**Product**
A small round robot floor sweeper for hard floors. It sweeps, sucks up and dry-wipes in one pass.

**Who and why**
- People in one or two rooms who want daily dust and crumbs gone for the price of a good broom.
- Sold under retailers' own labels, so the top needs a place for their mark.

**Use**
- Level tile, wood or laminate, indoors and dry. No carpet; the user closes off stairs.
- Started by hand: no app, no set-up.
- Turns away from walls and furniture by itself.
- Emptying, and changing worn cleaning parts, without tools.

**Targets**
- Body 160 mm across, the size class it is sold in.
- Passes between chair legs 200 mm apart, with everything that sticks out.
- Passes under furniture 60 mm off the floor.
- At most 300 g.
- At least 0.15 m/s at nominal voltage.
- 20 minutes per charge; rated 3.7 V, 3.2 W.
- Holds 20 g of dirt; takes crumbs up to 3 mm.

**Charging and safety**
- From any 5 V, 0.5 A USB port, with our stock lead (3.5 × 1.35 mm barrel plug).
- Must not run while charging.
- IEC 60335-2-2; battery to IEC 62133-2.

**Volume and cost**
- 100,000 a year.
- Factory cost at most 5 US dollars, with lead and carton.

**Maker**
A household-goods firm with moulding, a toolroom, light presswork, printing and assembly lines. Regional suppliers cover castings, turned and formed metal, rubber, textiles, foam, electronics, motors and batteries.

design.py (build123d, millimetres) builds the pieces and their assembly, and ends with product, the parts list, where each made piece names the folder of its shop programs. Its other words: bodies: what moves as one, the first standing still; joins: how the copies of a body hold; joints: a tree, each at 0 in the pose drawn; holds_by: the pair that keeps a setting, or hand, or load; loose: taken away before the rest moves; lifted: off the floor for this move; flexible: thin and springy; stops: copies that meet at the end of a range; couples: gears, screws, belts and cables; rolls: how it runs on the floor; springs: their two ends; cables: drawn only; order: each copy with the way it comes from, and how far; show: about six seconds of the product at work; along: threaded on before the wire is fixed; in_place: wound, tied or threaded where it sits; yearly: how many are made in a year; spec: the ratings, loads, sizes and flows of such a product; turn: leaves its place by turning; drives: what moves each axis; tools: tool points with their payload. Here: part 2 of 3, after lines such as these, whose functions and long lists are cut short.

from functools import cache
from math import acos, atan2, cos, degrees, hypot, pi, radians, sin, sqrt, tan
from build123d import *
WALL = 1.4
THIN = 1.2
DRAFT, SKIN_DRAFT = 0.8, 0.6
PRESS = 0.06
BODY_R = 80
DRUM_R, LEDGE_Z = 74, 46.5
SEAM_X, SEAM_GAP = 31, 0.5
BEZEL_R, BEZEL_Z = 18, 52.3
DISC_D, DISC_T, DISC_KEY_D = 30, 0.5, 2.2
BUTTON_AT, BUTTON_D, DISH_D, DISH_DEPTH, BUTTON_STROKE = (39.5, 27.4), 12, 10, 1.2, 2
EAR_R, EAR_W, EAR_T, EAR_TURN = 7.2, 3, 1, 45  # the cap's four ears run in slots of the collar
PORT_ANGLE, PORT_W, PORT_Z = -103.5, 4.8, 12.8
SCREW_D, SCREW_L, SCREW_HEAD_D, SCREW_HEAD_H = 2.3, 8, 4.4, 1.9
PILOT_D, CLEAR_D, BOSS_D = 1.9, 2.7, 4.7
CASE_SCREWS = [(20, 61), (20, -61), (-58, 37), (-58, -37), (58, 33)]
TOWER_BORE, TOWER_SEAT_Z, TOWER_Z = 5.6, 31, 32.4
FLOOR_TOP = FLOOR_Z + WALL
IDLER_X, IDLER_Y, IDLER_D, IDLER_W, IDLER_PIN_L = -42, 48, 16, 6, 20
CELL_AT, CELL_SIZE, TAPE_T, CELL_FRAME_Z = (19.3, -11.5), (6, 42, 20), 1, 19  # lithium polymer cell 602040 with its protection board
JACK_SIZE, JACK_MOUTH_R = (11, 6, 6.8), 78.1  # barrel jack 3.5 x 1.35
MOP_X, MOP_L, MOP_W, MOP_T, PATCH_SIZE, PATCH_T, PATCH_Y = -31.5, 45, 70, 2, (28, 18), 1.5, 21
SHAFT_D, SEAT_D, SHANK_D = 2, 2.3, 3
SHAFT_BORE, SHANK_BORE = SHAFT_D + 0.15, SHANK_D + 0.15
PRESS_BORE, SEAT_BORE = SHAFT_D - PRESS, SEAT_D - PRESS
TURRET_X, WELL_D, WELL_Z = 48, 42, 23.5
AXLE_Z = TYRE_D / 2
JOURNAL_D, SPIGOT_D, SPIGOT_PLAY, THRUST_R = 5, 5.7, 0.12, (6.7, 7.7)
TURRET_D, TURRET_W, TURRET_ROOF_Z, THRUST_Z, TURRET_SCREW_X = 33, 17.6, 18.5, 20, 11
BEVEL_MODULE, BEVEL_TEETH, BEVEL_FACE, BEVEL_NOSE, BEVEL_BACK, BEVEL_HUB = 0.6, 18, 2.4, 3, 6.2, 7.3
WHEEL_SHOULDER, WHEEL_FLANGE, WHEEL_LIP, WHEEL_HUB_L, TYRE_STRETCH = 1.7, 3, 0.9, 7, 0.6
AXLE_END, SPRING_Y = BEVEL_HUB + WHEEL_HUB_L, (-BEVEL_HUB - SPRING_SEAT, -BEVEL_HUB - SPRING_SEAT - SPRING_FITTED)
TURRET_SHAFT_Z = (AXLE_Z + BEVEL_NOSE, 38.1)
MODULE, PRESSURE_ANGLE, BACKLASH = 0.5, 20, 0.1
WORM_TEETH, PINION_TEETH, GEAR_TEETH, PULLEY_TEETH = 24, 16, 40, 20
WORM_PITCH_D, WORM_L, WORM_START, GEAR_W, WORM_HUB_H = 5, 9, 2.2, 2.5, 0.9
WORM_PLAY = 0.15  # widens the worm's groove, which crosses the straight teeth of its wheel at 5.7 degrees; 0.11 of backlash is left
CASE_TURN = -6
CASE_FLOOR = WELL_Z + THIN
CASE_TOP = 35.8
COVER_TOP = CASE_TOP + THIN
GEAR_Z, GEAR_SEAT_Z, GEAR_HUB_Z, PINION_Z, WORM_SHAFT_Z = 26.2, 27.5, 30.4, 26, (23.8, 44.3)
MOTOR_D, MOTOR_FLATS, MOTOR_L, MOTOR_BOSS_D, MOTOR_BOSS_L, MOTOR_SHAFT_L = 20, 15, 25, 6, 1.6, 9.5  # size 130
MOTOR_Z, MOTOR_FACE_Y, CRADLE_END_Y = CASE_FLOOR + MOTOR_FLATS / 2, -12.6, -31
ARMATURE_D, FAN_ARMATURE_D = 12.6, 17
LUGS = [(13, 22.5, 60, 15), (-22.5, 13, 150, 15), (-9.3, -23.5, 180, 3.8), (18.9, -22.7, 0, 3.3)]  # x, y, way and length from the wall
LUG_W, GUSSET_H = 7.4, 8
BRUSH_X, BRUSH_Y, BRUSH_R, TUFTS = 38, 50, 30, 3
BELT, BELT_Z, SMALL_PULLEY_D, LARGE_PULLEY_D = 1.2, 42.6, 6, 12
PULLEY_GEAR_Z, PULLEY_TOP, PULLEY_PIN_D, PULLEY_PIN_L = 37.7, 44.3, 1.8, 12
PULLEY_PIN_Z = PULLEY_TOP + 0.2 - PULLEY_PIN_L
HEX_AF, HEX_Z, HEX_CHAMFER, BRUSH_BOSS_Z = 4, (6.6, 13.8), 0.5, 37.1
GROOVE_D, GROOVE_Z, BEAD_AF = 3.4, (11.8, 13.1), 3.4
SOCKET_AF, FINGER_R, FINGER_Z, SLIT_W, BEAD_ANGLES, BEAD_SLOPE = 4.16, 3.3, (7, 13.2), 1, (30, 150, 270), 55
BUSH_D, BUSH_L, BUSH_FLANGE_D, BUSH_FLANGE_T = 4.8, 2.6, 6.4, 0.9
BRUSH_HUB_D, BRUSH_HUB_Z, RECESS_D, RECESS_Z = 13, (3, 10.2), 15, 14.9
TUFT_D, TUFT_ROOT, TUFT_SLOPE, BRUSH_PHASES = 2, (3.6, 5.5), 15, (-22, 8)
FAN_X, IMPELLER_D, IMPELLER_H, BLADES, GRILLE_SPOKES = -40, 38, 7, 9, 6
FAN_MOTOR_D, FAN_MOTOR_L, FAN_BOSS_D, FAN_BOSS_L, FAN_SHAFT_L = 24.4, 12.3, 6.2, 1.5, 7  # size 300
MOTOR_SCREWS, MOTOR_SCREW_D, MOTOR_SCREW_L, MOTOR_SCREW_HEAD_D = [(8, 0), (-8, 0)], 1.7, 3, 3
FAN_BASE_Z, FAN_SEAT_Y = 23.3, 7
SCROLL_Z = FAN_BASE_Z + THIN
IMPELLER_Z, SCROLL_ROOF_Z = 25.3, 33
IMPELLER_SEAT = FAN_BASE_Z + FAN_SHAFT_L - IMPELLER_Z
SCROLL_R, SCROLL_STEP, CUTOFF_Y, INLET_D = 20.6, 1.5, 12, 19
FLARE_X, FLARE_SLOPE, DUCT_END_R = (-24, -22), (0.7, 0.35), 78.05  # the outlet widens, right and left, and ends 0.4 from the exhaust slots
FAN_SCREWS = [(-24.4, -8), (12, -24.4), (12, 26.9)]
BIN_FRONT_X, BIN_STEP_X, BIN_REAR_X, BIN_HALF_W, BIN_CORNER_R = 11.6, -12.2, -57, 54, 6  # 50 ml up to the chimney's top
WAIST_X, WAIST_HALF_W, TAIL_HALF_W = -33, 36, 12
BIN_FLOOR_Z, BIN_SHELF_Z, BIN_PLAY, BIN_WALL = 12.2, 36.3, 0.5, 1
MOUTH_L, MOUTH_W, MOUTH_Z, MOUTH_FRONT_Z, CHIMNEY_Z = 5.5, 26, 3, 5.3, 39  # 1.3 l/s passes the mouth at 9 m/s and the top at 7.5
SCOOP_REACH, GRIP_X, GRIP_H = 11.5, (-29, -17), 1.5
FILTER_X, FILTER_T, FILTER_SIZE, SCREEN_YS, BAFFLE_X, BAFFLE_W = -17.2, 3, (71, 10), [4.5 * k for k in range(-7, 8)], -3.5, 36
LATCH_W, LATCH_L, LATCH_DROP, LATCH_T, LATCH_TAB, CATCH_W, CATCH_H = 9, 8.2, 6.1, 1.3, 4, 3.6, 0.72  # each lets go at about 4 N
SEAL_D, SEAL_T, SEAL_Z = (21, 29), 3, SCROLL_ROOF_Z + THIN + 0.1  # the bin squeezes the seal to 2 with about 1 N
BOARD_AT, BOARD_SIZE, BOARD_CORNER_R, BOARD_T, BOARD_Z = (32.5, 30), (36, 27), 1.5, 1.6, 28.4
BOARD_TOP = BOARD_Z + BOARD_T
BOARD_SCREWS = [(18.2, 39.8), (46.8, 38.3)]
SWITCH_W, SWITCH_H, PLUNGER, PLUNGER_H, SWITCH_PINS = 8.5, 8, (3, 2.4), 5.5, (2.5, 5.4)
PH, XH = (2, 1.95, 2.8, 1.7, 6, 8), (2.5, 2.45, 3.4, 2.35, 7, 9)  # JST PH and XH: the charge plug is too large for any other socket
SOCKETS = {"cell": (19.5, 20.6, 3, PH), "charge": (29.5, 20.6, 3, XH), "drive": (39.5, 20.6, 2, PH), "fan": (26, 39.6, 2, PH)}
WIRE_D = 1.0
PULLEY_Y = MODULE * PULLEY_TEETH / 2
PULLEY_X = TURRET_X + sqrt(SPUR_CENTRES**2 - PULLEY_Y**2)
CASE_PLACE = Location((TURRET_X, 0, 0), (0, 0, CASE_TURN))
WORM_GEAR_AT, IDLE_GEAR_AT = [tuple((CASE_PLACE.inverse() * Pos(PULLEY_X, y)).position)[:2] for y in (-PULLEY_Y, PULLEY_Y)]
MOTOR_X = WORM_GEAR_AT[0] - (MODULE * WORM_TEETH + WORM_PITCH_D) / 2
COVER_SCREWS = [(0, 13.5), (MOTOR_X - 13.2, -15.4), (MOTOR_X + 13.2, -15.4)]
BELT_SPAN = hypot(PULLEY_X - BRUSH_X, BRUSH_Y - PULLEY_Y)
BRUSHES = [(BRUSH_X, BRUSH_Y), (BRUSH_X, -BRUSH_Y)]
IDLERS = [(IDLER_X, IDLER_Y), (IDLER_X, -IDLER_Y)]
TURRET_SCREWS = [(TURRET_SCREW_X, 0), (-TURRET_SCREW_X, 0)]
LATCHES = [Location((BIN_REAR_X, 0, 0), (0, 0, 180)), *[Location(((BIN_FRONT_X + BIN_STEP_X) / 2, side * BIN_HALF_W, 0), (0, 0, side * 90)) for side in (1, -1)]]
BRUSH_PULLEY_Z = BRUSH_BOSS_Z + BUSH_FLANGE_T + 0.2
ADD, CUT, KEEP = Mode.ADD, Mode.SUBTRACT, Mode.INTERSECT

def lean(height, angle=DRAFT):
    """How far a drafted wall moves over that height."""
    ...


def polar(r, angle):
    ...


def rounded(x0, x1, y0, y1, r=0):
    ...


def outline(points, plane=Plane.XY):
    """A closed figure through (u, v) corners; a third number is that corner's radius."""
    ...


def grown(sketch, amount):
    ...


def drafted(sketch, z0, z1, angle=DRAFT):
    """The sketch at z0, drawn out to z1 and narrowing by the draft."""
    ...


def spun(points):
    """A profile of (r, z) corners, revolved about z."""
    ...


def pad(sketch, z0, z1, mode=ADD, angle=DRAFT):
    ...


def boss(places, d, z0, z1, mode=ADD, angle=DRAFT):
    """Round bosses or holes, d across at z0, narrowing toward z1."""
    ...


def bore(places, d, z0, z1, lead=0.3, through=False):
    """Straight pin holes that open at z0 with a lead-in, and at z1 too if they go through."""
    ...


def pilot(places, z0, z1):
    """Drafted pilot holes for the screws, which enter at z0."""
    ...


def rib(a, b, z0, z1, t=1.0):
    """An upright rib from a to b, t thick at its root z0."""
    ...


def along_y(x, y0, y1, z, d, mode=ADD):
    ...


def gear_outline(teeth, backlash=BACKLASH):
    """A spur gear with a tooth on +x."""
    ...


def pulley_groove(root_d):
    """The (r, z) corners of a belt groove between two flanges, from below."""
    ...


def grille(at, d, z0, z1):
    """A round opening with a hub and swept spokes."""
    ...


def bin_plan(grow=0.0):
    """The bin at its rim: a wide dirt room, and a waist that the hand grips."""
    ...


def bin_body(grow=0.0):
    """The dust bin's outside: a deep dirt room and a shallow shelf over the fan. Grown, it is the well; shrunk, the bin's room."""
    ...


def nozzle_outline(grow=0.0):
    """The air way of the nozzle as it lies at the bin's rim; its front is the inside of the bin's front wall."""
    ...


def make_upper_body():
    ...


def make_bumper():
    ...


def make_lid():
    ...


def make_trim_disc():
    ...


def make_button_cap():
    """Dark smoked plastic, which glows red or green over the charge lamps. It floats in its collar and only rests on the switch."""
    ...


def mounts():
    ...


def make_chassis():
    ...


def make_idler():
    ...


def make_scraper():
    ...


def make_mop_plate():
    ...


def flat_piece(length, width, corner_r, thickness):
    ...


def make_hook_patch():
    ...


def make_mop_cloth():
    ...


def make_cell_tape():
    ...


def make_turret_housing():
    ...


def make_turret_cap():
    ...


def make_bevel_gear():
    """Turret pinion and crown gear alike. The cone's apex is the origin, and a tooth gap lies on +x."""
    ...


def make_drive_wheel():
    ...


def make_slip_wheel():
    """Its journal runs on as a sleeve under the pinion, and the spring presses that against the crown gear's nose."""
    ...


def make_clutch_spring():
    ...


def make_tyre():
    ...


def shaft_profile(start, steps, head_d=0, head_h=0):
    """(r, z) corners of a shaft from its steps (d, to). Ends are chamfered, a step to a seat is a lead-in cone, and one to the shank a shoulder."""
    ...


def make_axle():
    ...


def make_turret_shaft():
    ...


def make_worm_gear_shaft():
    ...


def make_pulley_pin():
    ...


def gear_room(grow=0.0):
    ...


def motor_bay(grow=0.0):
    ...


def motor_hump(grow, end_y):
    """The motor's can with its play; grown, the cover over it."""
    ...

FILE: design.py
def gussets(length):
    """The two ribs that flank a lug's screw, at the origin, and rise to the wall behind it."""
    side = [(0.5, CASE_FLOOR), (0.5, CASE_FLOOR + 2), (-length, CASE_FLOOR + GUSSET_H), (-length, CASE_FLOOR)]
    with BuildPart() as ribs:
        for y in (LUG_W / 2 - 0.65, 0.65 - LUG_W / 2):
            rib((-length, y), (1, y), CASE_FLOOR, CASE_FLOOR + GUSSET_H, 1.1)
        extrude(outline(side, Plane.XZ), amount=LUG_W, both=True, mode=KEEP)
    return ribs.part


@cache
def make_gear_case():
    lugs, rear = [(Location((x, y, 0), (0, 0, way)), length) for x, y, way, length in LUGS], MOTOR_FACE_Y - MOTOR_L - 0.1
    boss_z = (TURRET_ROOF_Z + THIN + 0.2, GEAR_SEAT_Z - 0.3)
    with BuildPart() as case:
        with BuildSketch(Plane.XY.offset(WELL_Z)):
            Circle(WELL_D / 2 + THIN + 0.9)
            add([motor_bay(THIN + 0.1), rounded(MOTOR_X - 5, MOTOR_X + 5, rear - THIN - 0.3, CRADLE_END_Y + 1, 1)])
            add([rounded(-7, 2.6, -LUG_W / 2, LUG_W / 2, 2).moved(place) for place, _ in lugs])
        extrude(amount=THIN)
        add([gussets(length).moved(place) for place, length in lugs])
        # Pilot ring that enters the well, walls, screw bosses, stop behind the motor
        add(spun([(WELL_D / 2 - 1.1, WELL_Z), (WELL_D / 2 - 1, WELL_Z - 1), (WELL_D / 2 - 0.4, WELL_Z - 1), (WELL_D / 2 - 0.1, WELL_Z - 0.6), (WELL_D / 2 - 0.1, WELL_Z)]))
        pad(gear_room(THIN), CASE_FLOOR, CASE_TOP)
        pad(motor_bay(THIN), CASE_FLOOR, CASE_TOP)
        boss(COVER_SCREWS, BOSS_D + 0.3, CASE_FLOOR, CASE_TOP)
        pad(gear_room(), CASE_TOP, CASE_FLOOR, CUT)
        pad(rounded(MOTOR_X - MOTOR_D / 2 - 0.15, MOTOR_X + MOTOR_D / 2 + 0.15, CRADLE_END_Y - 1, MOTOR_FACE_Y + 0.2), CASE_TOP, CASE_FLOOR, CUT)
        pad(rounded(MOTOR_X - 4, MOTOR_X + 4, rear - THIN, rear), CASE_FLOOR, CASE_FLOOR + 2.2)
        # Notch for the motor's boss, and the bearings
        along_y(MOTOR_X, MOTOR_FACE_Y - 1, MOTOR_FACE_Y + 5, MOTOR_Z, MOTOR_BOSS_D + 0.2, CUT)
        pad(rounded(MOTOR_X - MOTOR_BOSS_D / 2 - 0.1, MOTOR_X + MOTOR_BOSS_D / 2 + 0.1, MOTOR_FACE_Y - 1, MOTOR_FACE_Y + 5), MOTOR_Z, CASE_TOP, CUT, -3)
        add(spun([(THRUST_R[0] - 0.06, WELL_Z), (THRUST_R[0], THRUST_Z), (THRUST_R[1], THRUST_Z), (THRUST_R[1] + 0.06, WELL_Z)]))
        add(spun([(0, boss_z[0]), (4.1, boss_z[0]), (4.2, CASE_FLOOR), (4.1, boss_z[1]), (0, boss_z[1])]))
        boss([(0, 0)], SPIGOT_D + SPIGOT_PLAY, *boss_z, CUT, SKIN_DRAFT)
        boss([(0, 0)], SPIGOT_D + SPIGOT_PLAY + 0.6, boss_z[0], boss_z[0] + 0.4, CUT, 45)
        boss([WORM_GEAR_AT], 4.6, CASE_FLOOR, PINION_Z - 0.1)
        bore([WORM_GEAR_AT], SHAFT_BORE, PINION_Z - 0.1, WELL_Z)
        pilot(COVER_SCREWS, CASE_TOP, CASE_FLOOR + 0.3)
        boss([lug[:2] for lug in LUGS], CLEAR_D, CASE_FLOOR, WELL_Z, CUT, 0)
    return case.part


@cache
def make_gear_cover():
    under = MOTOR_Z + 2.7
    with BuildPart() as cover:
        with BuildSketch(Plane.XY.offset(CASE_TOP)):
            add([gear_room(THIN), motor_bay(THIN)])
            with Locations(*COVER_SCREWS):
                Circle(2.8)
        extrude(amount=THIN)
        add(motor_hump(THIN, CRADLE_END_Y))
        add(motor_hump(0, CRADLE_END_Y - 1), mode=CUT)
        # Pilot lip inside the case's wall
        with BuildSketch(Plane.XY.offset(CASE_TOP)):
            add(gear_room(-0.1))
            add(gear_room(-1), mode=CUT)
            add(rounded(MOTOR_X - 5, MOTOR_X + 5, -20, 0), mode=CUT)
        extrude(amount=-1)
        # Bearings of both shafts, and the blind seat on whose floor the pulley pin stops
        boss([(0, 0)], 4.6, CASE_TOP, under)
        boss([(0, 0)], 4.6, COVER_TOP, TURRET_SHAFT_Z[1] + 0.2)
        boss([WORM_GEAR_AT], 5.6, CASE_TOP, under)
        boss([IDLE_GEAR_AT], 4.4, CASE_TOP, PULLEY_PIN_Z - THIN)
        boss([WORM_GEAR_AT, IDLE_GEAR_AT], 5.6, COVER_TOP, PULLEY_GEAR_Z - 0.2)
        bore([(0, 0)], SHAFT_BORE, under, COVER_TOP + 2)
        bore([WORM_GEAR_AT], SHANK_BORE, under, COVER_TOP + 2)
        bore([IDLE_GEAR_AT], PULLEY_PIN_D - PRESS, PULLEY_GEAR_Z - 0.2, PULLEY_PIN_Z)
        boss(COVER_SCREWS, CLEAR_D, CASE_TOP, COVER_TOP, CUT, 0)
    return cover.part


@cache
def make_worm():
    """Single start, right hand; the groove's middle passes +x at z = 0."""
    lead, pitch_r = pi * MODULE, WORM_PITCH_D / 2
    root_r, tip_r = pitch_r - 1.2 * MODULE, pitch_r + MODULE
    half = [(r, lead / 4 + WORM_PLAY / 2 + lean(r - pitch_r, PRESSURE_ANGLE)) for r in (root_r, tip_r + 0.05)]
    groove = outline([*half, *[(r, -z) for r, z in half[::-1]]], Plane.XZ).face()
    turn = Solid.sweep(groove, Wire([Edge.make_helix(lead, lead, pitch_r)]), is_frenet=True)
    with BuildPart() as worm:
        add(spun([(0, 0), (tip_r - 0.3, 0), (tip_r, 0.3), (tip_r, WORM_L - 0.3), (tip_r - 0.3, WORM_L), (0, WORM_L)]).rotate(Axis.Z, 45))
        for k in range(-1, round(WORM_L / lead) + 1):
            add(turn.moved(Pos(0, 0, k * lead)), mode=CUT, clean=False)
        # The motor's shaft stops on the bore's floor
        bore([(0, 0)], PRESS_BORE, 0, MOTOR_SHAFT_L - WORM_START, 0.25)
    return worm.part


@cache
def make_worm_gear():
    """The worm's wheel over its pinion; z = 0 is the pinion's underside."""
    low = MOTOR_Z - GEAR_W / 2 - PINION_Z
    with BuildPart() as gear:
        pad(gear_outline(PINION_TEETH), 0, low, ADD, 0)
        pad(gear_outline(WORM_TEETH), low, low + GEAR_W, ADD, 0)
        boss([(0, 0)], 5, low + GEAR_W, low + GEAR_W + WORM_HUB_H)
        bore([(0, 0)], SEAT_BORE, 0, low + GEAR_W + WORM_HUB_H, 0.15, True)
    return gear.part


@cache
def make_turret_gear():
    """Dished from below, so that the turret's spigot and its bearing rise into it."""
    seat, top = GEAR_SEAT_Z - GEAR_Z, GEAR_HUB_Z - GEAR_Z
    with BuildPart() as gear:
        pad(gear_outline(GEAR_TEETH), 0, GEAR_W, ADD, 0)
        boss([(0, 0)], 16, 0, seat, CUT, 3)
        boss([(0, 0)], 4.9, GEAR_W, top)
        bore([(0, 0)], SEAT_BORE, seat, top, 0.15, True)
    return gear.part


# ---------------------------------------------------------------- brushes

@cache
def make_pulley_gear():
    groove = pulley_groove(SMALL_PULLEY_D)
    with BuildPart() as pulley:
        pad(gear_outline(PULLEY_TEETH), PULLEY_GEAR_Z, PULLEY_GEAR_Z + GEAR_W, ADD, 0)
        add(spun([(0, PULLEY_GEAR_Z + GEAR_W), (groove[0][0], PULLEY_GEAR_Z + GEAR_W), *groove, (0, PULLEY_TOP)]))
        bore([(0, 0)], PRESS_BORE, PULLEY_GEAR_Z, PULLEY_TOP, through=True)
    return pulley.part


@cache
def make_brush_pulley():
    groove, low, foot = pulley_groove(LARGE_PULLEY_D), 2 * BELT_Z - PULLEY_TOP, BRUSH_PULLEY_Z
    with BuildPart() as pulley:
        add(spun([(0, foot), (2.7, foot), (2.8, low), (groove[0][0], low), *groove, (4.9, PULLEY_TOP), (4.8, low + THIN), (2.8, low + THIN), (2.7, PULLEY_TOP), (0, PULLEY_TOP)]))
        bore([(0, 0)], SEAT_BORE, foot, PULLEY_TOP, 0.15, True)
    return pulley.part


@cache
def make_belt():
    """From the small pulley at the origin to the large one on +x."""
    def loop(more):
        small, large = SMALL_PULLEY_D / 2 + more, LARGE_PULLEY_D / 2 + more
        wrap = degrees(acos((small - large) / BELT_SPAN))
        a, b = Vector(polar(small, wrap)), Vector(polar(large, wrap)) + Vector(BELT_SPAN, 0)
        with BuildSketch() as sketch:
            with BuildLine():
                Line(a, b)
                ThreePointArc(b, (BELT_SPAN + large, 0), (b.X, -b.Y))
                Line((b.X, -b.Y), (a.X, -a.Y))
                ThreePointArc((a.X, -a.Y), (-small, 0), a)
            make_face()
        return sketch.sketch

    with BuildPart() as belt:
        pad(loop(BELT), -BELT / 2, BELT / 2, ADD, 0)
        pad(loop(0), -BELT / 2, BELT / 2, CUT, 0)
    return belt.part


def hexagon(across_flats):
    with BuildSketch() as sketch:
        RegularPolygon(across_flats / 2, 6, major_radius=False)
    return sketch.sketch


@cache
def make_brush_bush():
    """z = 0 is the face that bears on the tower's end. The bushes are captive between hexagon and pulley."""
    r = BUSH_D / 2 - 0.05
    with BuildPart() as bush:
        add(spun([(0, -BUSH_FLANGE_T), (BUSH_FLANGE_D / 2 - 0.05, -BUSH_FLANGE_T), (BUSH_FLANGE_D / 2, 0), (r, 0), (r, BUSH_L - 0.3), (r - 0.2, BUSH_L), (0, BUSH_L)]))
        bore([(0, 0)], SHANK_D + 0.2, -BUSH_FLANGE_T, BUSH_L)
    return bush.part


BRUSH_SHANK = [(SHANK_D / 2, HEX_Z[1]), *shaft_profile(HEX_Z[1], [(SHANK_D, BRUSH_PULLEY_Z), (SEAT_D, PULLEY_TOP)])[3:]]
HEX_BLANK = [(0, HEX_Z[0]), (HEX_AF / 2 - HEX_CHAMFER, HEX_Z[0]), (HEX_AF / sqrt(3) + 0.01, HEX_Z[0] + 1), (HEX_AF / sqrt(3) + 0.01, HEX_Z[1])]


@cache
def make_brush_shaft():
    with BuildPart() as shaft:
        pad(hexagon(HEX_AF), *HEX_Z, ADD, 0)
        add(spun([*HEX_BLANK, (0, HEX_Z[1])]), mode=KEEP)
        add(spun([(0, HEX_Z[1]), *BRUSH_SHANK]))
        # Groove for the hub's beads
        add(spun([(GROOVE_D / 2, GROOVE_Z[0]), (HEX_AF, GROOVE_Z[0]), (HEX_AF, GROOVE_Z[1]), (GROOVE_D / 2, GROOVE_Z[1])]), mode=CUT)
    return shaft.part


def tuft_place(k):
    """The floor of a tuft's hole, with z along the tuft."""
    return Rot(0, 0, k * 360 / TUFTS) * Location((TUFT_ROOT[0], 0, TUFT_ROOT[1]), (0, 90 + TUFT_SLOPE, 0))


BEAD_Z = GROOVE_Z[0] + 0.05 + (HEX_AF - BEAD_AF) / 2 / tan(radians(BEAD_SLOPE))


def bead_window():
    """The room under the bead on +x, open through the hub's floor."""
    face, crest, low = SOCKET_AF / 2, BEAD_AF / 2, BRUSH_HUB_Z[0]
    foot = BEAD_Z - (face - crest) / tan(radians(BEAD_SLOPE))
    side = [(crest - 0.7, low), (crest - 0.2, BEAD_Z), (crest, BEAD_Z), (face, foot), (face + 0.09, low)]
    with BuildPart() as window:
        extrude(outline(side, Plane.XZ), amount=2, both=True)
        pad(rounded(0, HEX_AF, -1.15, 1.15), low, BEAD_Z, KEEP, 3)
    return window.part


@cache
def brush_hub_blank():
    """Six fingers take the hexagon, 4 across flats, with play. Three have beads: it clicks on at about 5 N and pulls off at 14."""
    (low, top), r, (root, tip) = BRUSH_HUB_Z, BRUSH_HUB_D / 2, FINGER_Z
    face, crest = SOCKET_AF / 2, BEAD_AF / 2
    bead, window = outline([(face + 0.3, GROOVE_Z[0] - 0.5), (crest, GROOVE_Z[0] - 0.5), (crest, BEAD_Z + 0.3), (face + 0.05, tip), (face + 0.3, tip)], Plane.XZ), bead_window()
    with BuildPart() as hub:
        add(spun([(0, low + 0.6), (r - 2.6, low + 0.6), (r - 2.2, low), (r - 0.15, low, 0.8), (r, top), (r - THIN, top), (r - 1.3, root),
                  (FINGER_R, root), (FINGER_R - lean(tip - root), tip), (0, tip)]))
        pad(hexagon(SOCKET_AF), HEX_Z[0], tip, CUT, -0.5)
        for angle in BEAD_ANGLES:
            extrude(bead.moved(Rot(0, 0, angle)), amount=0.6, both=True)
            add(window.moved(Rot(0, 0, angle)), mode=CUT)
        for angle in (0, 60, 120):
            pad(rounded(-FINGER_R - 0.5, FINGER_R + 0.5, -SLIT_W / 2, SLIT_W / 2).moved(Rot(0, 0, angle)), root, tip, CUT, -0.5)
    return hub.part


@cache
def make_brush_hub():
    with BuildPart() as hub:
        add(brush_hub_blank())
        with Locations(*[tuft_place(k) for k in range(TUFTS)]):
            Cylinder(TUFT_D / 2, BRUSH_HUB_D, align=(Align.CENTER, Align.CENTER, Align.MIN), mode=CUT)
    return hub.part


@cache
def make_tuft():
    slope, root, r = radians(TUFT_SLOPE), 4, 0.2
    reach, fall = BRUSH_R - TUFT_ROOT[0], TUFT_ROOT[1] - r
    length, bend = reach * cos(slope) + fall * sin(slope), fall * cos(slope) - reach * sin(slope)
    with BuildPart() as tuft:
        boss([(0, 0)], TUFT_D + 0.1, 0, root, ADD, 0)
        for k in range(-3, 4):
            start, way = Vector(0.3 if k % 2 else -0.3, 0.23 * k, root - 0.3), Vector(0, 0.038 * k, 1)
            strand = Edge.make_tangent_arc(start, way, (bend, start.Y + way.Y * (length - start.Z), length))
            with BuildSketch(Plane(start, z_dir=way)):
                Circle(r)
            sweep(path=strand)
    return tuft.part


# ---------------------------------------------------------------- fan and bin

def scroll_outline(grow=0.0, longer=0.0):
    """The spiral of four arcs, and its outlet, which widens toward the rear wall and is drawn on past it."""
    s, r, end = SCROLL_STEP / 2, SCROLL_R + grow, -BODY_R - FAN_X - longer
    cutoff = (-s - sqrt(r * r - (CUTOFF_Y - grow + s) ** 2), CUTOFF_Y - grow)
    quarters = [(-s - r, -s), (s, -s - r - 2 * s), (s + r + 4 * s, s), (-s, s + r + 6 * s)]
    knees = [(x + grow * (hypot(1, slope) - 1) / slope, y) for x, slope, y in zip(FLARE_X, FLARE_SLOPE, (cutoff[1], quarters[-1][1]))]
    ends = [(end, y + side * slope * (x - end)) for (x, y), slope, side in zip(knees, FLARE_SLOPE, (-1, 1))]
    with BuildSketch() as sketch:
        with BuildLine():
            for k, (a, b) in enumerate(zip([cutoff, *quarters], quarters)):
                RadiusArc(a, b, -(r + k * SCROLL_STEP))
            Polyline(quarters[-1], knees[1], ends[1], ends[0], knees[0], cutoff)
        make_face()
        fillet(sketch.vertices().sort_by_distance((*cutoff, 0))[0], 1.8 - grow)
    return sketch.sketch


def outlet_slope():
    """All that lies inside the outlet's end, which follows the rear wall."""
    low, top = FAN_BASE_Z - 4, SCROLL_ROOF_Z + 2
    return spun([(0, low), (DUCT_END_R + lean(SCROLL_Z - low, 2.1), low), (DUCT_END_R - lean(top - SCROLL_Z, 2.1), top), (0, top)]).moved(Pos(-FAN_X, 0))


def fan_plate():
    with BuildSketch() as sketch:
        add(scroll_outline(THIN + 0.1))
        for x, y in FAN_SCREWS:
            with Locations(Location((x, y, 0), (0, 0, degrees(atan2(y, x)))) * Pos(-1.5, 0)):
                SlotCenterToCenter(3, 6)
    return sketch.sketch


@cache
def make_fan_base():
    r, low = FAN_MOTOR_D / 2 + 0.1, FAN_BASE_Z - 2
    with BuildPart() as base:
        pad(fan_plate(), FAN_BASE_Z, SCROLL_Z, ADD, 0)
        # Register inside the scroll's wall, and the motor's socket
        pad(scroll_outline(-0.1), SCROLL_Z, SCROLL_Z + 0.6, ADD, 0)
        pad(scroll_outline(-1, 1), SCROLL_Z, SCROLL_Z + 0.6, CUT, 0)
        add(outlet_slope(), mode=KEEP)
        add(spun([(r, FAN_BASE_Z), (r, low), (r + 0.4, low - 1), (r + THIN, low - 1), (r + THIN + 0.1, FAN_BASE_Z)]))
        boss([(0, 0)], FAN_BOSS_D + 0.3, FAN_BASE_Z, SCROLL_Z, CUT, 0)
        boss(FAN_SCREWS, CLEAR_D, FAN_BASE_Z, SCROLL_Z, CUT, 0)
        hole = MOTOR_SCREW_D + 0.3
        bore(MOTOR_SCREWS, hole, SCROLL_Z, FAN_BASE_Z, (MOTOR_SCREW_HEAD_D - hole) / 2)
    return base.part


@cache
def make_fan_housing():
    with BuildPart() as housing:
        pad(fan_plate(), SCROLL_Z, SCROLL_Z + THIN, ADD, 0)
        pad(scroll_outline(THIN), SCROLL_Z, SCROLL_ROOF_Z + THIN)
        add(outlet_slope(), mode=KEEP)
        pad(scroll_outline(0, 1), SCROLL_Z, SCROLL_ROOF_Z, CUT)
        boss([(0, 0)], SEAL_D[1], SCROLL_ROOF_Z + THIN, SEAL_Z, ADD, 0)
        grille((0, 0), INLET_D, SCROLL_ROOF_Z, SEAL_Z)
        boss(FAN_SCREWS, CLEAR_D, SCROLL_Z, SCROLL_Z + THIN, CUT, 0)
    return housing.part


@cache
def make_impeller():
    """Backward-curved blades; it turns anticlockwise from above."""
    r = IMPELLER_D / 2
    with BuildSketch() as blade:
        SlotArc(Edge.make_three_point_arc((INLET_D / 2 - 1, 0), polar(0.72 * r, -27), polar(r - 0.7, -46)), 1.15)
    with BuildPart() as impeller:
        add(spun([(0, 0), (r, 0), (r, 1), (3.5, 1), (2.4, 2.2), (2.3, IMPELLER_SEAT + 1), (0, IMPELLER_SEAT + 1)]))
        with PolarLocations(0, BLADES):
            add(drafted(blade.sketch, 1, IMPELLER_H))
        bore([(0, 0)], PRESS_BORE, 0, IMPELLER_SEAT)
    return impeller.part


def mouth_slant():
    """What is cut from the nozzle's end, so that crumbs pass under its front wall."""
    front = BIN_FRONT_X - BIN_WALL - lean(LEDGE_Z - MOUTH_Z)
    rise = (MOUTH_FRONT_Z - MOUTH_Z) / MOUTH_L
    side = [(front - MOUTH_L - 2, MOUTH_Z - 2 * rise), (front + 3, MOUTH_FRONT_Z + 3 * rise), (front + 3, 0), (front - MOUTH_L - 2, 0)]
    with BuildPart() as wedge:
        extrude(outline(side, Plane.XZ), amount=MOUTH_W, both=True)
    return wedge.part


def latch_catch():
    """The lug on the bin's wall, x = 0, under whose sloping end a latch of the cover snaps."""
    end = LEDGE_Z - LATCH_DROP + 0.5
    side = [(-0.5, LEDGE_Z), (CATCH_H, LEDGE_Z), (CATCH_H - 0.08, end), (-0.5, end - (CATCH_H + 0.42) / tan(radians(50)))]
    with BuildPart() as lug:
        extrude(outline(side, Plane.XZ), amount=CATCH_W, both=True)
        pad(rounded(-2, 2, -CATCH_W / 2, CATCH_W / 2), LEDGE_Z, end - 2, KEEP)
    return lug.part


@cache
def make_dust_bin():
    shelf, floor, way, lug = BIN_SHELF_Z + BIN_WALL, BIN_FLOOR_Z + BIN_WALL, nozzle_outline(BIN_WALL).bounding_box(), latch_catch()
    with BuildPart() as part:
        add(bin_body())
        pad(rounded(*GRIP_X, -WAIST_HALF_W - GRIP_H, WAIST_HALF_W + GRIP_H, 1), LEDGE_Z, LEDGE_Z - 1.2)
        add(bin_body(-BIN_WALL), mode=CUT)
        with Locations(*LATCHES):
            add(lug)
        # Nozzle under the floor, chimney over it
        pad(grown(nozzle_outline(BIN_WALL), -lean(LEDGE_Z - BIN_FLOOR_Z)), BIN_FLOOR_Z, MOUTH_Z)
        pad(outline([(way.min.X - 0.3, way.min.Y - 0.3, 3.5), (BIN_FRONT_X - 0.7, way.min.Y - 0.3), (BIN_FRONT_X - 0.7, way.max.Y + 0.3), (way.min.X - 0.3, way.max.Y + 0.3, 3.5)]), floor, CHIMNEY_Z)
        pad(nozzle_outline(), LEDGE_Z, MOUTH_Z - 1, CUT)
        add(mouth_slant(), mode=CUT)
        # The filter stands across the waist, behind a screen of bars that keeps fluff in the dirt room
        for side, ys in ((1, SCREEN_YS), (-1, SCREEN_YS[1::3])):
            for y in ys:
                rib((FILTER_X + side * FILTER_T / 2, y), (FILTER_X + side * (FILTER_T / 2 + 1.6), y), shelf, LEDGE_Z - 0.3, 1.1)
        boss([(FAN_X, 0)], SEAL_D[0], BIN_SHELF_Z, shelf, CUT, 0)
    return part.part


def latch_window():
    """The opening between a latch's legs, down to its crossbar."""
    return drafted(rounded(-0.35, LATCH_T + 0.45, -CATCH_W / 2 - 0.6, CATCH_W / 2 + 0.6), LEDGE_Z + BIN_WALL, LEDGE_Z - LATCH_DROP, 3)


def latch():
    """A loop that hangs outside the bin's wall, x = 0, under a thumb tab."""
    tip = LEDGE_Z - LATCH_L
    with BuildPart() as loop:
        pad(rounded(-2, LATCH_TAB, -LATCH_W / 2 - 0.1, LATCH_W / 2 + 0.1, 1), LEDGE_Z, LEDGE_Z + BIN_WALL, ADD, 0)
        pad(rounded(0.08, 0.08 + LATCH_T, -LATCH_W / 2, LATCH_W / 2), LEDGE_Z, tip)
        extrude(outline([(0, tip + 1.6), (0.75, tip), (0, tip)], Plane.XZ), amount=LATCH_W, both=True, mode=CUT)
    return loop.part


@cache
def make_bin_cover():
    loop, window = latch(), latch_window()
    with BuildPart() as cover:
        # Locating lip, open where the filter stands
        pad(bin_plan(-BIN_WALL - 0.12), LEDGE_Z, LEDGE_Z - 2.5)
        chamfer(cover.edges().group_by(Axis.Z)[0], 0.3)
        pad(bin_plan(-2 * BIN_WALL - 0.12), LEDGE_Z - 2.5, LEDGE_Z, CUT, 0)
        pad(rounded(FILTER_X - FILTER_T / 2, FILTER_X + FILTER_T / 2, -BIN_HALF_W, BIN_HALF_W), LEDGE_Z, LEDGE_Z - 2.5, CUT, -5)
        pad(bin_plan(), LEDGE_Z, LEDGE_Z + BIN_WALL, ADD, 0)
        # Baffle that turns the air from the chimney down and to the sides, and the latches
        rib((BAFFLE_X, -BAFFLE_W / 2), (BAFFLE_X, BAFFLE_W / 2), LEDGE_Z, CHIMNEY_Z - 0.5)
        with Locations(*LATCHES):
            add(loop)
            add(window, mode=CUT)
    return cover.part


def make_filter():
    return flat_piece(*FILTER_SIZE, 0.5, FILTER_T)


def make_air_seal():
    with BuildPart() as ring:
        with BuildSketch():
            Circle(SEAL_D[1] / 2)
            Circle(SEAL_D[0] / 2, mode=CUT)
        extrude(amount=SEAL_T)
    return ring.part


# ---------------------------------------------------------------- electrics and bought parts

def on_board(x, y):
    return x - BOARD_AT[0], y - BOARD_AT[1]


def socket_pins(name):
    """A socket's pins on the product's plan; pin 1, plus, comes first."""
    x, y, count, (pitch, *_) = SOCKETS[name]
    return [(x + (k - (count - 1) / 2) * pitch, y) for k in range(count)]


def switch_pins():
    return [(i * SWITCH_PINS[0], j * SWITCH_PINS[1] / 2) for j in (-1, 1) for i in (-1, 0, 1)]


@cache
def make_board():
    with BuildPart() as board:
        add(flat_piece(*BOARD_SIZE, BOARD_CORNER_R, BOARD_T))
        boss([on_board(*at) for at in BOARD_SCREWS], CLEAR_D, 0, BOARD_T, CUT, 0)
        for name, (*_, series) in SOCKETS.items():
            boss([on_board(*at) for at in socket_pins(name)], 1 if series == XH else 0.75, 0, BOARD_T, CUT, 0)
        boss([on_board(BUTTON_AT[0] + x, BUTTON_AT[1] + y) for x, y in switch_pins()], 0.9, 0, BOARD_T, CUT, 0)
    return board.part


def plunger_outline(play=0.0):
    return rounded(-PLUNGER[1] / 2 - play, PLUNGER[1] / 2 + play, -PLUNGER[0] / 2 - play, PLUNGER[0] / 2 + play, 0.9 + play)


def make_switch():
    with BuildPart() as switch:
        add(flat_piece(SWITCH_W, SWITCH_W, 0.4, SWITCH_H))
        pad(plunger_outline(0.05), SWITCH_H, SWITCH_H - 3 - BUTTON_STROKE, CUT, 0)
        boss(switch_pins(), 0.6, 0, -3, ADD, 0)
    return switch.part


def make_plunger():
    with BuildPart() as plunger:
        pad(plunger_outline(), SWITCH_H - 3, SWITCH_H + PLUNGER_H, ADD, 0)
    return plunger.part


def plug_outline(count, series, grip=0.0):
    """The plug's section, with its key."""
    pitch, end, front, back, *_ = series
    half, rear = (count - 1) * pitch / 2 + end - 0.55 - grip / 2, back - 0.6
    return outline([(-half, 0.6 - front), (half, 0.6 - front), (half, rear), (0.6, rear), (0.6, back), (-0.6, back), (-0.6, rear), (-half, rear)])


def socket(count, series):
    pitch, end, front, back, high, _ = series
    half = (count - 1) * pitch / 2
    with BuildPart() as part:
        pad(rounded(-half - end, half + end, -front, back), 0, high, ADD, 0)
        pad(plug_outline(count, series, PRESS), 1.2, high, CUT, 0)
        boss([(k * pitch - half, 0) for k in range(count)], pitch / 4, 0, -3.2, ADD, 0)
    return part.part


def plug(count, series):
    pitch, end, front, back, high, top = series
    half = (count - 1) * pitch / 2 + end - 0.05
    with BuildPart() as part:
        pad(plug_outline(count, series), 1.2, high + 0.8, ADD, 0)
        pad(rounded(-half, half, 0.6 - front, back), high + 0.8, top, ADD, 0)
    return part.part


MOTOR_TAGS = [(-7, 0, -MOTOR_L - 2.5), (7, 0, -MOTOR_L - 2.5)]
FAN_TAGS = [(x, FAN_MOTOR_D / 2 + 2, 1.5 - FAN_MOTOR_L) for x in (-2, 2)]
JACK_TAGS = [(-JACK_SIZE[0] - 3, y, 0.8) for y in (-2, 0, 2)]
CELL_TAGS = [(x, CELL_SIZE[1] / 2, CELL_SIZE[2] - 4) for x in (-1.3, 0, 1.3)]


def make_drive_motor():
    """Front face on z = 0, flats across y."""
    with BuildPart() as motor:
        with BuildSketch():
            Circle(MOTOR_D / 2)
            Rectangle(MOTOR_D + 1, MOTOR_FLATS, mode=KEEP)
        extrude(amount=-MOTOR_L)
        boss([(0, 0)], MOTOR_BOSS_D, 0, MOTOR_BOSS_L, ADD, 0)
        boss([(0, 0)], 10, -MOTOR_L, -MOTOR_L - 2, ADD, 0)
        for x, _, z in MOTOR_TAGS:
            pad(rounded(x - 0.2, x + 0.2, -1, 1), -MOTOR_L, z, ADD, 0)
        boss([(0, 0)], ARMATURE_D + 0.8, -1, 0.3 - MOTOR_L, CUT, 0)
        boss([(0, 0)], SHAFT_D + 0.04, MOTOR_BOSS_L, -MOTOR_L - 1, CUT, 0)
    return motor.part

def rotor(low, tip, d, z0, z1):
    """A motor's shaft with its three wound poles and its commutator."""
    with BuildPart() as part:
        add(spun([(0, low), (SHAFT_D / 2, low), (SHAFT_D / 2, tip - 0.3), (SHAFT_D / 2 - 0.3, tip), (0, tip)]))
        with BuildSketch(Plane.XY.offset(z0)):
            Circle(d / 2)
            with PolarLocations(d / 2, 3):
                Rectangle(d / 2, 1.5, mode=CUT)
        extrude(amount=z1 - z0)
        boss([(0, 0)], 0.7 * d, z0 - 1.5, z1 + 1.5, ADD, 0)
        boss([(0, 0)], 3.5, low + 1.5, z0, ADD, 0)
    return part.part


def make_drive_rotor():
    return rotor(-MOTOR_L - 1, MOTOR_SHAFT_L, ARMATURE_D, -14, -4)


def make_fan_motor():
    r = FAN_MOTOR_D / 2
    with BuildPart() as motor:
        add(spun([(0, -FAN_MOTOR_L), (r, -FAN_MOTOR_L), (r, 0, 0.6), (FAN_BOSS_D / 2, 0), (FAN_BOSS_D / 2, FAN_BOSS_L), (0, FAN_BOSS_L)]))
        for x, y, z in FAN_TAGS:
            pad(rounded(x - 0.7, x + 0.7, r - 1, y), z - 0.2, z + 0.2, ADD, 0)
        boss([(0, 0)], FAN_ARMATURE_D + 0.8, -0.8, 1.7 - FAN_MOTOR_L, CUT, 0)
        boss([(0, 0)], SHAFT_D + 0.04, FAN_BOSS_L, 0.5 - FAN_MOTOR_L, CUT, 0)
        boss(MOTOR_SCREWS, 3, 0, -2.2, ADD, 0)
        boss(MOTOR_SCREWS, MOTOR_SCREW_D, 0, -2.2, CUT, 0)
    return motor.part


def make_fan_rotor():
    return rotor(0.5 - FAN_MOTOR_L, FAN_SHAFT_L, FAN_ARMATURE_D, -6.5, -2.7)


def make_cell():
    return flat_piece(CELL_SIZE[0], CELL_SIZE[1], 1.5, CELL_SIZE[2])


def make_jack():
    """The mouth's middle is the origin; the plug comes from +x."""
    long, wide, high = JACK_SIZE
    with BuildPart() as jack:
        pad(rounded(-long, 0, -wide / 2, wide / 2), -high / 2, high / 2, ADD, 0)
        with BuildSketch(Plane.YZ):
            Circle(1.9)
            Circle(0.65, mode=CUT)
        extrude(amount=-8.5, mode=CUT)
        for x, y, z in JACK_TAGS:
            pad(rounded(x, -long, y - 0.2, y + 0.2), z - 0.8, z + 0.8, ADD, 0)
    return jack.part


def make_screw():
    r, head = SCREW_D / 2, SCREW_HEAD_D / 2
    with BuildPart() as screw:
        add(spun([(0, -SCREW_L), (0.25, -SCREW_L), (r, 0.8 * SCREW_D - SCREW_L), (r, 0), (head, 0), (head, 1.1), (1.45, SCREW_HEAD_H), (0, SCREW_HEAD_H)]))
        for turn in (0, 90):
            pad(rounded(-1.2, 1.2, -0.25, 0.25).moved(Rot(0, 0, turn)), SCREW_HEAD_H, 0.9, CUT, 0)
    return screw.part


def make_idler_pin():
    r = SHAFT_D / 2
    return spun([(0, 0), (r - 0.2, 0), (r, 0.2), (r, IDLER_PIN_L - 0.2), (r - 0.2, IDLER_PIN_L), (0, IDLER_PIN_L)])


def make_motor_screw():
    r, head, rise = MOTOR_SCREW_D / 2, MOTOR_SCREW_HEAD_D / 2, (MOTOR_SCREW_HEAD_D - MOTOR_SCREW_D) / 2
    with BuildPart() as screw:
        add(spun([(0, -MOTOR_SCREW_L), (r - 0.2, -MOTOR_SCREW_L), (r, 0.2 - MOTOR_SCREW_L), (r, -rise), (head, 0), (0, 0)]))
        for turn in (0, 90):
            pad(rounded(-0.7, 0.7, -0.2, 0.2).moved(Rot(0, 0, turn)), 0, -0.6, CUT, 0)
    return screw.part


# ---------------------------------------------------------------- places

TO_LEFT, TO_RIGHT, UPSIDE_DOWN = Rot(-90, 0, 0), Rot(90, 0, 0), Rot(180, 0, 0)
AXLE_PLACE = Pos(TURRET_X, 0, AXLE_Z)
MOTOR_PLACE = CASE_PLACE * Pos(MOTOR_X, MOTOR_FACE_Y, MOTOR_Z) * TO_LEFT
FAN_PLACE = Pos(FAN_X, 0, FAN_BASE_Z)
JACK_PLACE = Rot(0, 0, PORT_ANGLE) * Pos(JACK_MOUTH_R, 0, PORT_Z)
CELL_PLACE = Pos(*CELL_AT, FLOOR_TOP + TAPE_T)
SWITCH_PLACE = Pos(*BUTTON_AT, BOARD_TOP)
BRUSH_PLACES = [Location((*at, 0), (0, 0, phase)) for at, phase in zip(BRUSHES, BRUSH_PHASES)]
SOCKET_PLACES = {name: Pos(x, y, BOARD_TOP) for name, (x, y, *_) in SOCKETS.items()}

# Teeth stand in mesh: a pinion's tooth points at the turret gear's gap, and the worm's groove takes the nearest tooth of its wheel.
MESH_ANGLE = degrees(atan2(-PULLEY_Y, PULLEY_X - TURRET_X))
TOOTH_OFF = radians((MESH_ANGLE - CASE_TURN + 180 / WORM_TEETH) % (360 / WORM_TEETH) - 180 / WORM_TEETH)
WORM_TURN = -360 * (WORM_GEAR_AT[1] - TOOTH_OFF * MODULE * WORM_TEETH / 2 - MOTOR_FACE_Y - WORM_START) / (pi * MODULE)
BELT_ANGLE = degrees(atan2(BRUSH_Y - PULLEY_Y, BRUSH_X - PULLEY_X))


def lead(points, start, end, colour):
    """One wire through the points, leaving along start and arriving along end."""
    points = [Vector(p) for p in points]
    ways = [Vector(start), *[(b - p).normalized() + (p - a).normalized() for a, p, b in zip(points, points[1:], points[2:])], Vector(end)]
    return {"d": WIRE_D, "finish": f"{colour} plastic", "through": [["frame", list(p), list(way.normalized())] for p, way in zip(points, ways)]}


def leads(name, ways, place, tags, end):
    """The wires from a plug to the tags of a part: red plus, black minus, white thermistor or break contact."""
    return [lead([(x, y, BOARD_TOP + SOCKETS[name][-1][-1]), *way, (place * Pos(tag)).position], (0, 0, 1), end, colour)
            for (x, y), way, tag, colour in zip(socket_pins(name), ways, tags, ("red", "black", "white"))]


if __name__ == "__main__":
    screw, socket_2, plug_2 = make_screw(), socket(2, PH), plug(2, PH)
    hook_patch, idler_pin = make_hook_patch(), make_idler_pin()
    assembly = Compound(children=[
        Location() * make_chassis(),  # Chassis-1
        Location() * make_upper_body(),  # Upper body-1
        Location() * make_bumper(),  # Bumper band-1
        Location() * make_lid(),  # Lid-1
        Pos(SEAM_X, 0, BEZEL_Z - DISC_T - 0.1) * make_trim_disc(),  # Trim disc-1
        Location((*BUTTON_AT, 0), (0, 0, EAR_TURN)) * make_button_cap(),  # Button cap-1
        Pos(TURRET_X, 0) * make_turret_housing(),  # Turret housing-1
        Pos(TURRET_X, 0) * make_turret_cap(),  # Turret cap-1
        Pos(TURRET_X, 0) * make_turret_shaft(),  # Turret shaft-1
        AXLE_PLACE * Rot(0, 0, 90) * make_bevel_gear(),  # Bevel gear-1
        AXLE_PLACE * TO_LEFT * Rot(0, 0, -90 + 180 / BEVEL_TEETH) * make_bevel_gear(),  # Bevel gear-2
        AXLE_PLACE * TO_RIGHT * make_axle(),  # Axle-1
        AXLE_PLACE * Pos(0, BEVEL_HUB) * TO_LEFT * make_drive_wheel(),  # Drive wheel-1
        AXLE_PLACE * Pos(0, -BEVEL_HUB) * TO_RIGHT * make_slip_wheel(),  # Slip wheel-1
        AXLE_PLACE * Pos(0, SPRING_Y[0]) * TO_RIGHT * make_clutch_spring(),  # Clutch spring-1
        *[AXLE_PLACE * side * Pos(0, 0, BEVEL_HUB + WHEEL_FLANGE) * make_tyre() for side in (TO_LEFT, TO_RIGHT)],  # Tyre
        CASE_PLACE * make_gear_case(),  # Gear case-1
        CASE_PLACE * make_gear_cover(),  # Gear cover-1
        Location((TURRET_X, 0, GEAR_Z), (0, 0, MESH_ANGLE + 180 / GEAR_TEETH)) * make_turret_gear(),  # Turret gear-1
        Location((PULLEY_X, -PULLEY_Y, PINION_Z), (0, 0, MESH_ANGLE)) * make_worm_gear(),  # Worm gear-1
        Pos(PULLEY_X, -PULLEY_Y) * make_worm_gear_shaft(),  # Worm gear shaft-1
        MOTOR_PLACE * make_drive_motor(),  # Drive motor-1
        MOTOR_PLACE * make_drive_rotor(),  # Drive motor rotor-1
        MOTOR_PLACE * Location((0, 0, WORM_START), (0, 0, WORM_TURN)) * make_worm(),  # Worm-1
        Pos(PULLEY_X, -PULLEY_Y) * make_pulley_gear(),  # Pulley gear-1
        Location((PULLEY_X, PULLEY_Y, 0), (0, 0, 180 / PULLEY_TEETH)) * make_pulley_gear(),  # Pulley gear-2
        Pos(PULLEY_X, PULLEY_Y, PULLEY_PIN_Z) * make_pulley_pin(),  # Pulley pin-1
        *[Location((PULLEY_X, side * PULLEY_Y, BELT_Z), (0, 0, side * BELT_ANGLE)) * make_belt() for side in (1, -1)],  # Belt
        *[Pos(*at) * end * make_brush_bush() for end in (Pos(0, 0, RECESS_Z), Pos(0, 0, BRUSH_BOSS_Z) * UPSIDE_DOWN) for at in BRUSHES],  # Brush bush
        *[place * make_brush_pulley() for place in BRUSH_PLACES],  # Brush pulley
        *[place * make_brush_shaft() for place in BRUSH_PLACES],  # Brush shaft
        *[place * make_brush_hub() for place in BRUSH_PLACES],  # Brush hub
        *[place * tuft_place(k) * make_tuft() for place in BRUSH_PLACES for k in range(TUFTS)],  # Tuft
        *[Pos(x, y, IDLER_D / 2) * TO_LEFT * make_idler() for x, y in IDLERS],  # Idler
        *[Pos(x, y - IDLER_PIN_L / 2, IDLER_D / 2) * TO_LEFT * idler_pin for x, y in IDLERS],  # Idler pin
        Location() * make_scraper(),  # Scraper-1
        Pos(MOP_X, 0) * make_mop_plate(),  # Mop plate-1
        *[Pos(MOP_X, y, MOP_T) * hook_patch for y in (PATCH_Y, -PATCH_Y)],  # Hook patch
        Pos(MOP_X, 0) * make_mop_cloth(),  # Mop cloth-1
        Pos(FAN_X, 0) * make_fan_base(),  # Fan base-1
        Pos(FAN_X, 0) * make_fan_housing(),  # Fan housing-1
        FAN_PLACE * make_fan_motor(),  # Fan motor-1
        FAN_PLACE * make_fan_rotor(),  # Fan motor rotor-1
        *[Pos(FAN_X + x, y, SCROLL_Z) * make_motor_screw() for x, y in MOTOR_SCREWS],  # Motor screw
        Pos(FAN_X, 0, IMPELLER_Z) * make_impeller(),  # Impeller-1
        Pos(FAN_X, 0, SEAL_Z) * make_air_seal(),  # Air seal-1
        Location() * make_dust_bin(),  # Dust bin-1
        Location() * make_bin_cover(),  # Bin cover-1
        Plane.YZ.offset(FILTER_X - FILTER_T / 2).location * Pos(0, (BIN_SHELF_Z + BIN_WALL + LEDGE_Z) / 2) * make_filter(),  # Filter-1
        Pos(*CELL_AT, FLOOR_TOP) * make_cell_tape(),  # Cell tape-1
        CELL_PLACE * make_cell(),  # Cell-1
        JACK_PLACE * make_jack(),  # Charging jack-1
        Pos(*BOARD_AT, BOARD_Z) * make_board(),  # Board-1
        SWITCH_PLACE * make_switch(),  # Power switch-1
        SWITCH_PLACE * make_plunger(),  # Switch plunger-1
        SOCKET_PLACES["cell"] * socket(3, PH),  # Cell socket-1
        SOCKET_PLACES["cell"] * plug(3, PH),  # Cell plug-1
        SOCKET_PLACES["charge"] * socket(3, XH),  # Charge socket-1
        SOCKET_PLACES["charge"] * plug(3, XH),  # Charge plug-1
        *[SOCKET_PLACES[name] * socket_2 for name in ("drive", "fan")],  # Lead socket
        *[SOCKET_PLACES[name] * plug_2 for name in ("drive", "fan")],  # Lead plug
        *[Pos(x, y, TOWER_SEAT_Z) * UPSIDE_DOWN * screw for x, y in CASE_SCREWS],  # Case screw
        *[Pos(TURRET_X + x, y, AXLE_Z - WALL) * UPSIDE_DOWN * screw for x, y in TURRET_SCREWS],  # Turret screw
        *[CASE_PLACE * Pos(x, y, COVER_TOP) * screw for x, y in COVER_SCREWS],  # Cover screw
        *[Pos(x, y, CASE_FLOOR) * screw for x, y in mounts()],  # Gearbox screw
        *[Pos(FAN_X + x, y, SCROLL_Z + THIN) * screw for x, y in FAN_SCREWS],  # Fan screw
        *[Pos(x, y, BOARD_TOP) * screw for x, y in BOARD_SCREWS],  # Board screw
    ])


def made(material, finish, folder):
    return {"folder": folder, "material": material, "finish": finish}


def copies(name, count):
    return [f"{name}-{k + 1}" for k in range(count)]


def put(names, way=(0, 0, 1), travel=50):
    return {"put": [names] if isinstance(names, str) else names, "from": list(way), "travel": travel}


def hinge(name, at, axis=(0, 0, 1), on="frame", **more):
    return {"name": name, "type": "hinge", "on": on, "moves": name, "at": list(at), "axis": list(axis), **more}


BLACK, WHITE, GREY, ACETAL, STEEL = "#2a2a2c plastic", "white plastic", "light grey plastic", "acetal (POM)", "cold-heading steel C10C"
UP, DOWN, LEFT, RIGHT = (0, 0, 1), (0, 0, -1), (0, 1, 0), (0, -1, 0)
MOTOR_WAY = tuple(Plane(MOTOR_PLACE).z_dir)
MOTOR_RPM, FAN_RPM = 9000, 11000
SPUR_RATIO = GEAR_TEETH / PINION_TEETH
MOUTH_X = BIN_FRONT_X - BIN_WALL - lean(LEDGE_Z - MOUTH_Z) - MOUTH_L / 2
AXLE_SPEED = 6 * MOTOR_RPM / WORM_TEETH / SPUR_RATIO
DRIVE_MOTOR = "brushed DC motor 130, 3.7 V 1.7 W, 9000 rpm at 0.9 mNm, knurled shaft, with 100 nF across its tags"
FAN_MOTOR = "brushed DC motor 300, 3.7 V 1.5 W, 11000 rpm at 0.6 mNm, knurled shaft, with 100 nF across its tags"
SWITCH = "self-locking push switch 8.5 x 8.5, two poles of 0.1 A, with return spring"
DRIVE = ["Drive motor-1", "Drive motor rotor-1"]
SCREWS = {"Case screw": 5, "Turret screw": 2, "Cover screw": 3, "Gearbox screw": 4, "Fan screw": 3, "Board screw": 2}

product = {
    "name": "Round robot floor sweeper",
    "yearly": 100000,
    "pieces": {
        "Chassis": made("ABS", BLACK, "chassis"),
        "Upper body": made("ABS", BLACK, "upper_body"),
        "Bumper band": made("ABS", BLACK, "bumper"),
        "Lid": made("ABS", BLACK, "lid"),
        "Trim disc": made("aluminium 5052-H32", "aluminium", "trim_disc"),
        "Button cap": made("PC", BLACK, "button_cap"),
        "Turret housing": made(ACETAL, BLACK, "turret_housing"),
        "Turret cap": made(ACETAL, BLACK, "turret_cap"),
        "Turret shaft": made(STEEL, "nickel", "turret_shaft"),
        "Bevel gear": made(ACETAL, WHITE, "bevel_gear"),
        "Axle": made(STEEL, "nickel", "axle"),
        "Drive wheel": made("PA6", BLACK, "drive_wheel"),
        "Slip wheel": made("PA6", BLACK, "slip_wheel"),
        "Clutch spring": made("spring steel", "steel", "clutch_spring"),
        "Tyre": made("TPE", "dark grey rubber", "tyre"),
        "Gear case": made("PA6", BLACK, "gear_case"),
        "Gear cover": made("PA6", BLACK, "gear_cover"),
        "Turret gear": made(ACETAL, WHITE, "turret_gear"),
        "Worm gear": made(ACETAL, WHITE, "worm_gear"),
        "Worm gear shaft": made(STEEL, "nickel", "worm_gear_shaft"),
        "Worm": made("PA6", WHITE, "worm"),
        "Pulley gear": made(ACETAL, WHITE, "pulley_gear"),
        "Pulley pin": made(STEEL, "nickel", "pulley_pin"),
        "Brush pulley": made(ACETAL, BLACK, "brush_pulley"),
        "Brush bush": made(ACETAL, WHITE, "brush_bush"),
        "Brush shaft": made(STEEL, "nickel", "brush_shaft"),
        "Brush hub": made("PP", BLACK, "brush_hub"),
        "Idler": made("PP", BLACK, "idler"),
        "Scraper": made("TPE", "light grey rubber", "scraper"),
        "Mop plate": made("ABS", BLACK, "mop_plate"),
        "Hook patch": made("fabric", "white fabric", "hook_patch"),
        "Mop cloth": made("fabric", "light grey fabric", "mop_cloth"),
        "Fan base": made("ABS", BLACK, "fan_base"),
        "Fan housing": made("ABS", BLACK, "fan_housing"),
        "Impeller": made("PP", BLACK, "impeller"),
        "Air seal": made("foam", "black foam", "air_seal"),
        "Dust bin": made("PP", GREY, "dust_bin"),
        "Bin cover": made("PP", GREY, "bin_cover"),
        "Filter": made("foam", "white foam", "filter"),
        "Cell tape": made("foam", "white foam", "cell_tape"),
        "Board": made("FR4", "green", "board"),
        "Drive motor": {"bought": DRIVE_MOTOR, "material": "steel", "finish": "zinc steel", "grams": 11},
        "Drive motor rotor": {"bought": DRIVE_MOTOR, "material": "steel", "finish": "steel", "grams": 5},
        "Fan motor": {"bought": FAN_MOTOR, "material": "steel", "finish": "zinc steel", "grams": 15,
                      "threads": [{"male": False, "d": MOTOR_SCREW_D, "pitch": 0.35, "from": [x, y, 0], "to": [x, y, -2.2]} for x, y in MOTOR_SCREWS]},
        "Fan motor rotor": {"bought": FAN_MOTOR, "material": "steel", "finish": "steel", "grams": 5},
        "Belt": {"bought": "square rubber drive belt 1.2 x 38.5 inside, fitted with 7% stretch", "material": "rubber NBR", "finish": "light grey rubber", "grams": 0.2},
        "Tuft": {"bought": "nylon bristle tuft, filament 0.18", "material": "PA6", "finish": "black plastic", "grams": 0.05, "flexible": True},
        "Motor screw": {"bought": "countersunk cross screw M1.7 x 3 with nylon locking patch", "material": "steel", "finish": "zinc steel", "grams": 0.06,
                        "threads": [{"male": True, "d": MOTOR_SCREW_D, "pitch": 0.35, "from": [0, 0, -0.6], "to": [0, 0, -MOTOR_SCREW_L]}]},
        "Idler pin": {"bought": "ISO2338 2x20"},
        "Cell": {"bought": "lithium polymer cell 602040, 3.7 V 0.4 Ah, 5C, with protection circuit and NTC thermistor", "material": "lithium polymer", "finish": "aluminium", "grams": 9},
        "Charging jack": {"bought": "DC barrel jack 3.5 x 1.35 with break contact, 5 V 1 A", "material": "PBT", "finish": "black plastic", "grams": 0.7},
        "Power switch": {"bought": SWITCH, "material": "PA6", "finish": "dark grey plastic", "grams": 0.7},
        "Switch plunger": {"bought": SWITCH, "material": ACETAL, "finish": WHITE, "grams": 0.1},
        "Cell socket": {"bought": "JST PH header B3B-PH-K, 2 A", "material": "PA6", "finish": WHITE, "grams": 0.2},
        "Cell plug": {"bought": "JST PH plug PHR-3, 2 A", "material": "PA6", "finish": WHITE, "grams": 0.1},
        "Charge socket": {"bought": "JST XH header B3B-XH-A, 3 A", "material": "PA6", "finish": WHITE, "grams": 0.35},
        "Charge plug": {"bought": "JST XH plug XHP-3, 3 A", "material": "PA6", "finish": WHITE, "grams": 0.2},
        "Lead socket": {"bought": "JST PH header B2B-PH-K, 2 A", "material": "PA6", "finish": WHITE, "grams": 0.15},
        "Lead plug": {"bought": "JST PH plug PHR-2, 2 A", "material": "PA6", "finish": WHITE, "grams": 0.1},
        **{name: {"bought": "TAPPING 2.3x8"} for name in SCREWS},
    },
    "bodies": {
        "frame": ["Chassis-1"],
        "turret": ["Turret housing-1", "Turret cap-1", *copies("Turret screw", 2)],
        "drive axle": ["Axle-1", "Bevel gear-2", "Drive wheel-1", "Tyre-1", "Clutch spring-1"],
        "slip wheel": ["Slip wheel-1", "Tyre-2"],
        "turret shaft": ["Turret shaft-1", "Bevel gear-1", "Turret gear-1"],
        "worm gear": ["Worm gear shaft-1", "Worm gear-1", "Pulley gear-1"],
        "drive rotor": ["Drive motor rotor-1", "Worm-1"],
        "idle pulley": ["Pulley gear-2"],
        "left brush": ["Brush shaft-1", "Brush pulley-1", "Brush hub-1", *copies("Tuft", 6)[:3]],
        "right brush": ["Brush shaft-2", "Brush pulley-2", "Brush hub-2", *copies("Tuft", 6)[3:]],
        "fan": ["Fan motor rotor-1", "Impeller-1"],
        "left idler": ["Idler-1"],
        "right idler": ["Idler-2"],
        "button": ["Switch plunger-1", "Button cap-1"],
        "mop plate": ["Mop plate-1", *copies("Hook patch", 2)],
        "mop": ["Mop cloth-1"],
    },
    "joins": [
        *[[a, b, "press"] for a, b in [
            ("Bevel gear-1", "Turret shaft-1"), ("Turret gear-1", "Turret shaft-1"), ("Bevel gear-2", "Axle-1"), ("Drive wheel-1", "Axle-1"),
            ("Tyre-1", "Drive wheel-1"), ("Tyre-2", "Slip wheel-1"), ("Worm-1", "Drive motor rotor-1"), ("Worm gear-1", "Worm gear shaft-1"),
            ("Pulley gear-1", "Worm gear shaft-1"), ("Pulley pin-1", "Gear cover-1"), ("Impeller-1", "Fan motor rotor-1"),
            ("Cell plug-1", "Cell socket-1"), ("Charge plug-1", "Charge socket-1")]],
        *[[f"{name}-{k}", f"Brush shaft-{k}", how] for name, how in (("Brush pulley", "press"), ("Brush hub", "snap")) for k in (1, 2)],
        *[[f"Tuft-{k + 1}", f"Brush hub-{k // TUFTS + 1}", "press"] for k in range(2 * TUFTS)],
        *[[f"Lead plug-{k}", f"Lead socket-{k}", "press"] for k in (1, 2)],
        *[[name, "Board-1", "solder"] for name in ("Power switch-1", "Cell socket-1", "Charge socket-1", *copies("Lead socket", 2))],
        *[[name, "Chassis-1", "snap"] for name in copies("Idler pin", 2)],
        *[[name, "Mop plate-1", "glue"] for name in copies("Hook patch", 2)],
        ["Scraper-1", "Chassis-1", "snap"], ["Mop plate-1", "Chassis-1", "snap"], ["Bin cover-1", "Dust bin-1", "snap"], ["Button cap-1", "Switch plunger-1", "rests"],
        ["Cell tape-1", "Chassis-1", "glue"], ["Cell-1", "Cell tape-1", "glue"], ["Air seal-1", "Fan housing-1", "glue"], ["Trim disc-1", "Upper body-1", "glue"],
        ["Lid-1", "Upper body-1", "snap"],
    ],
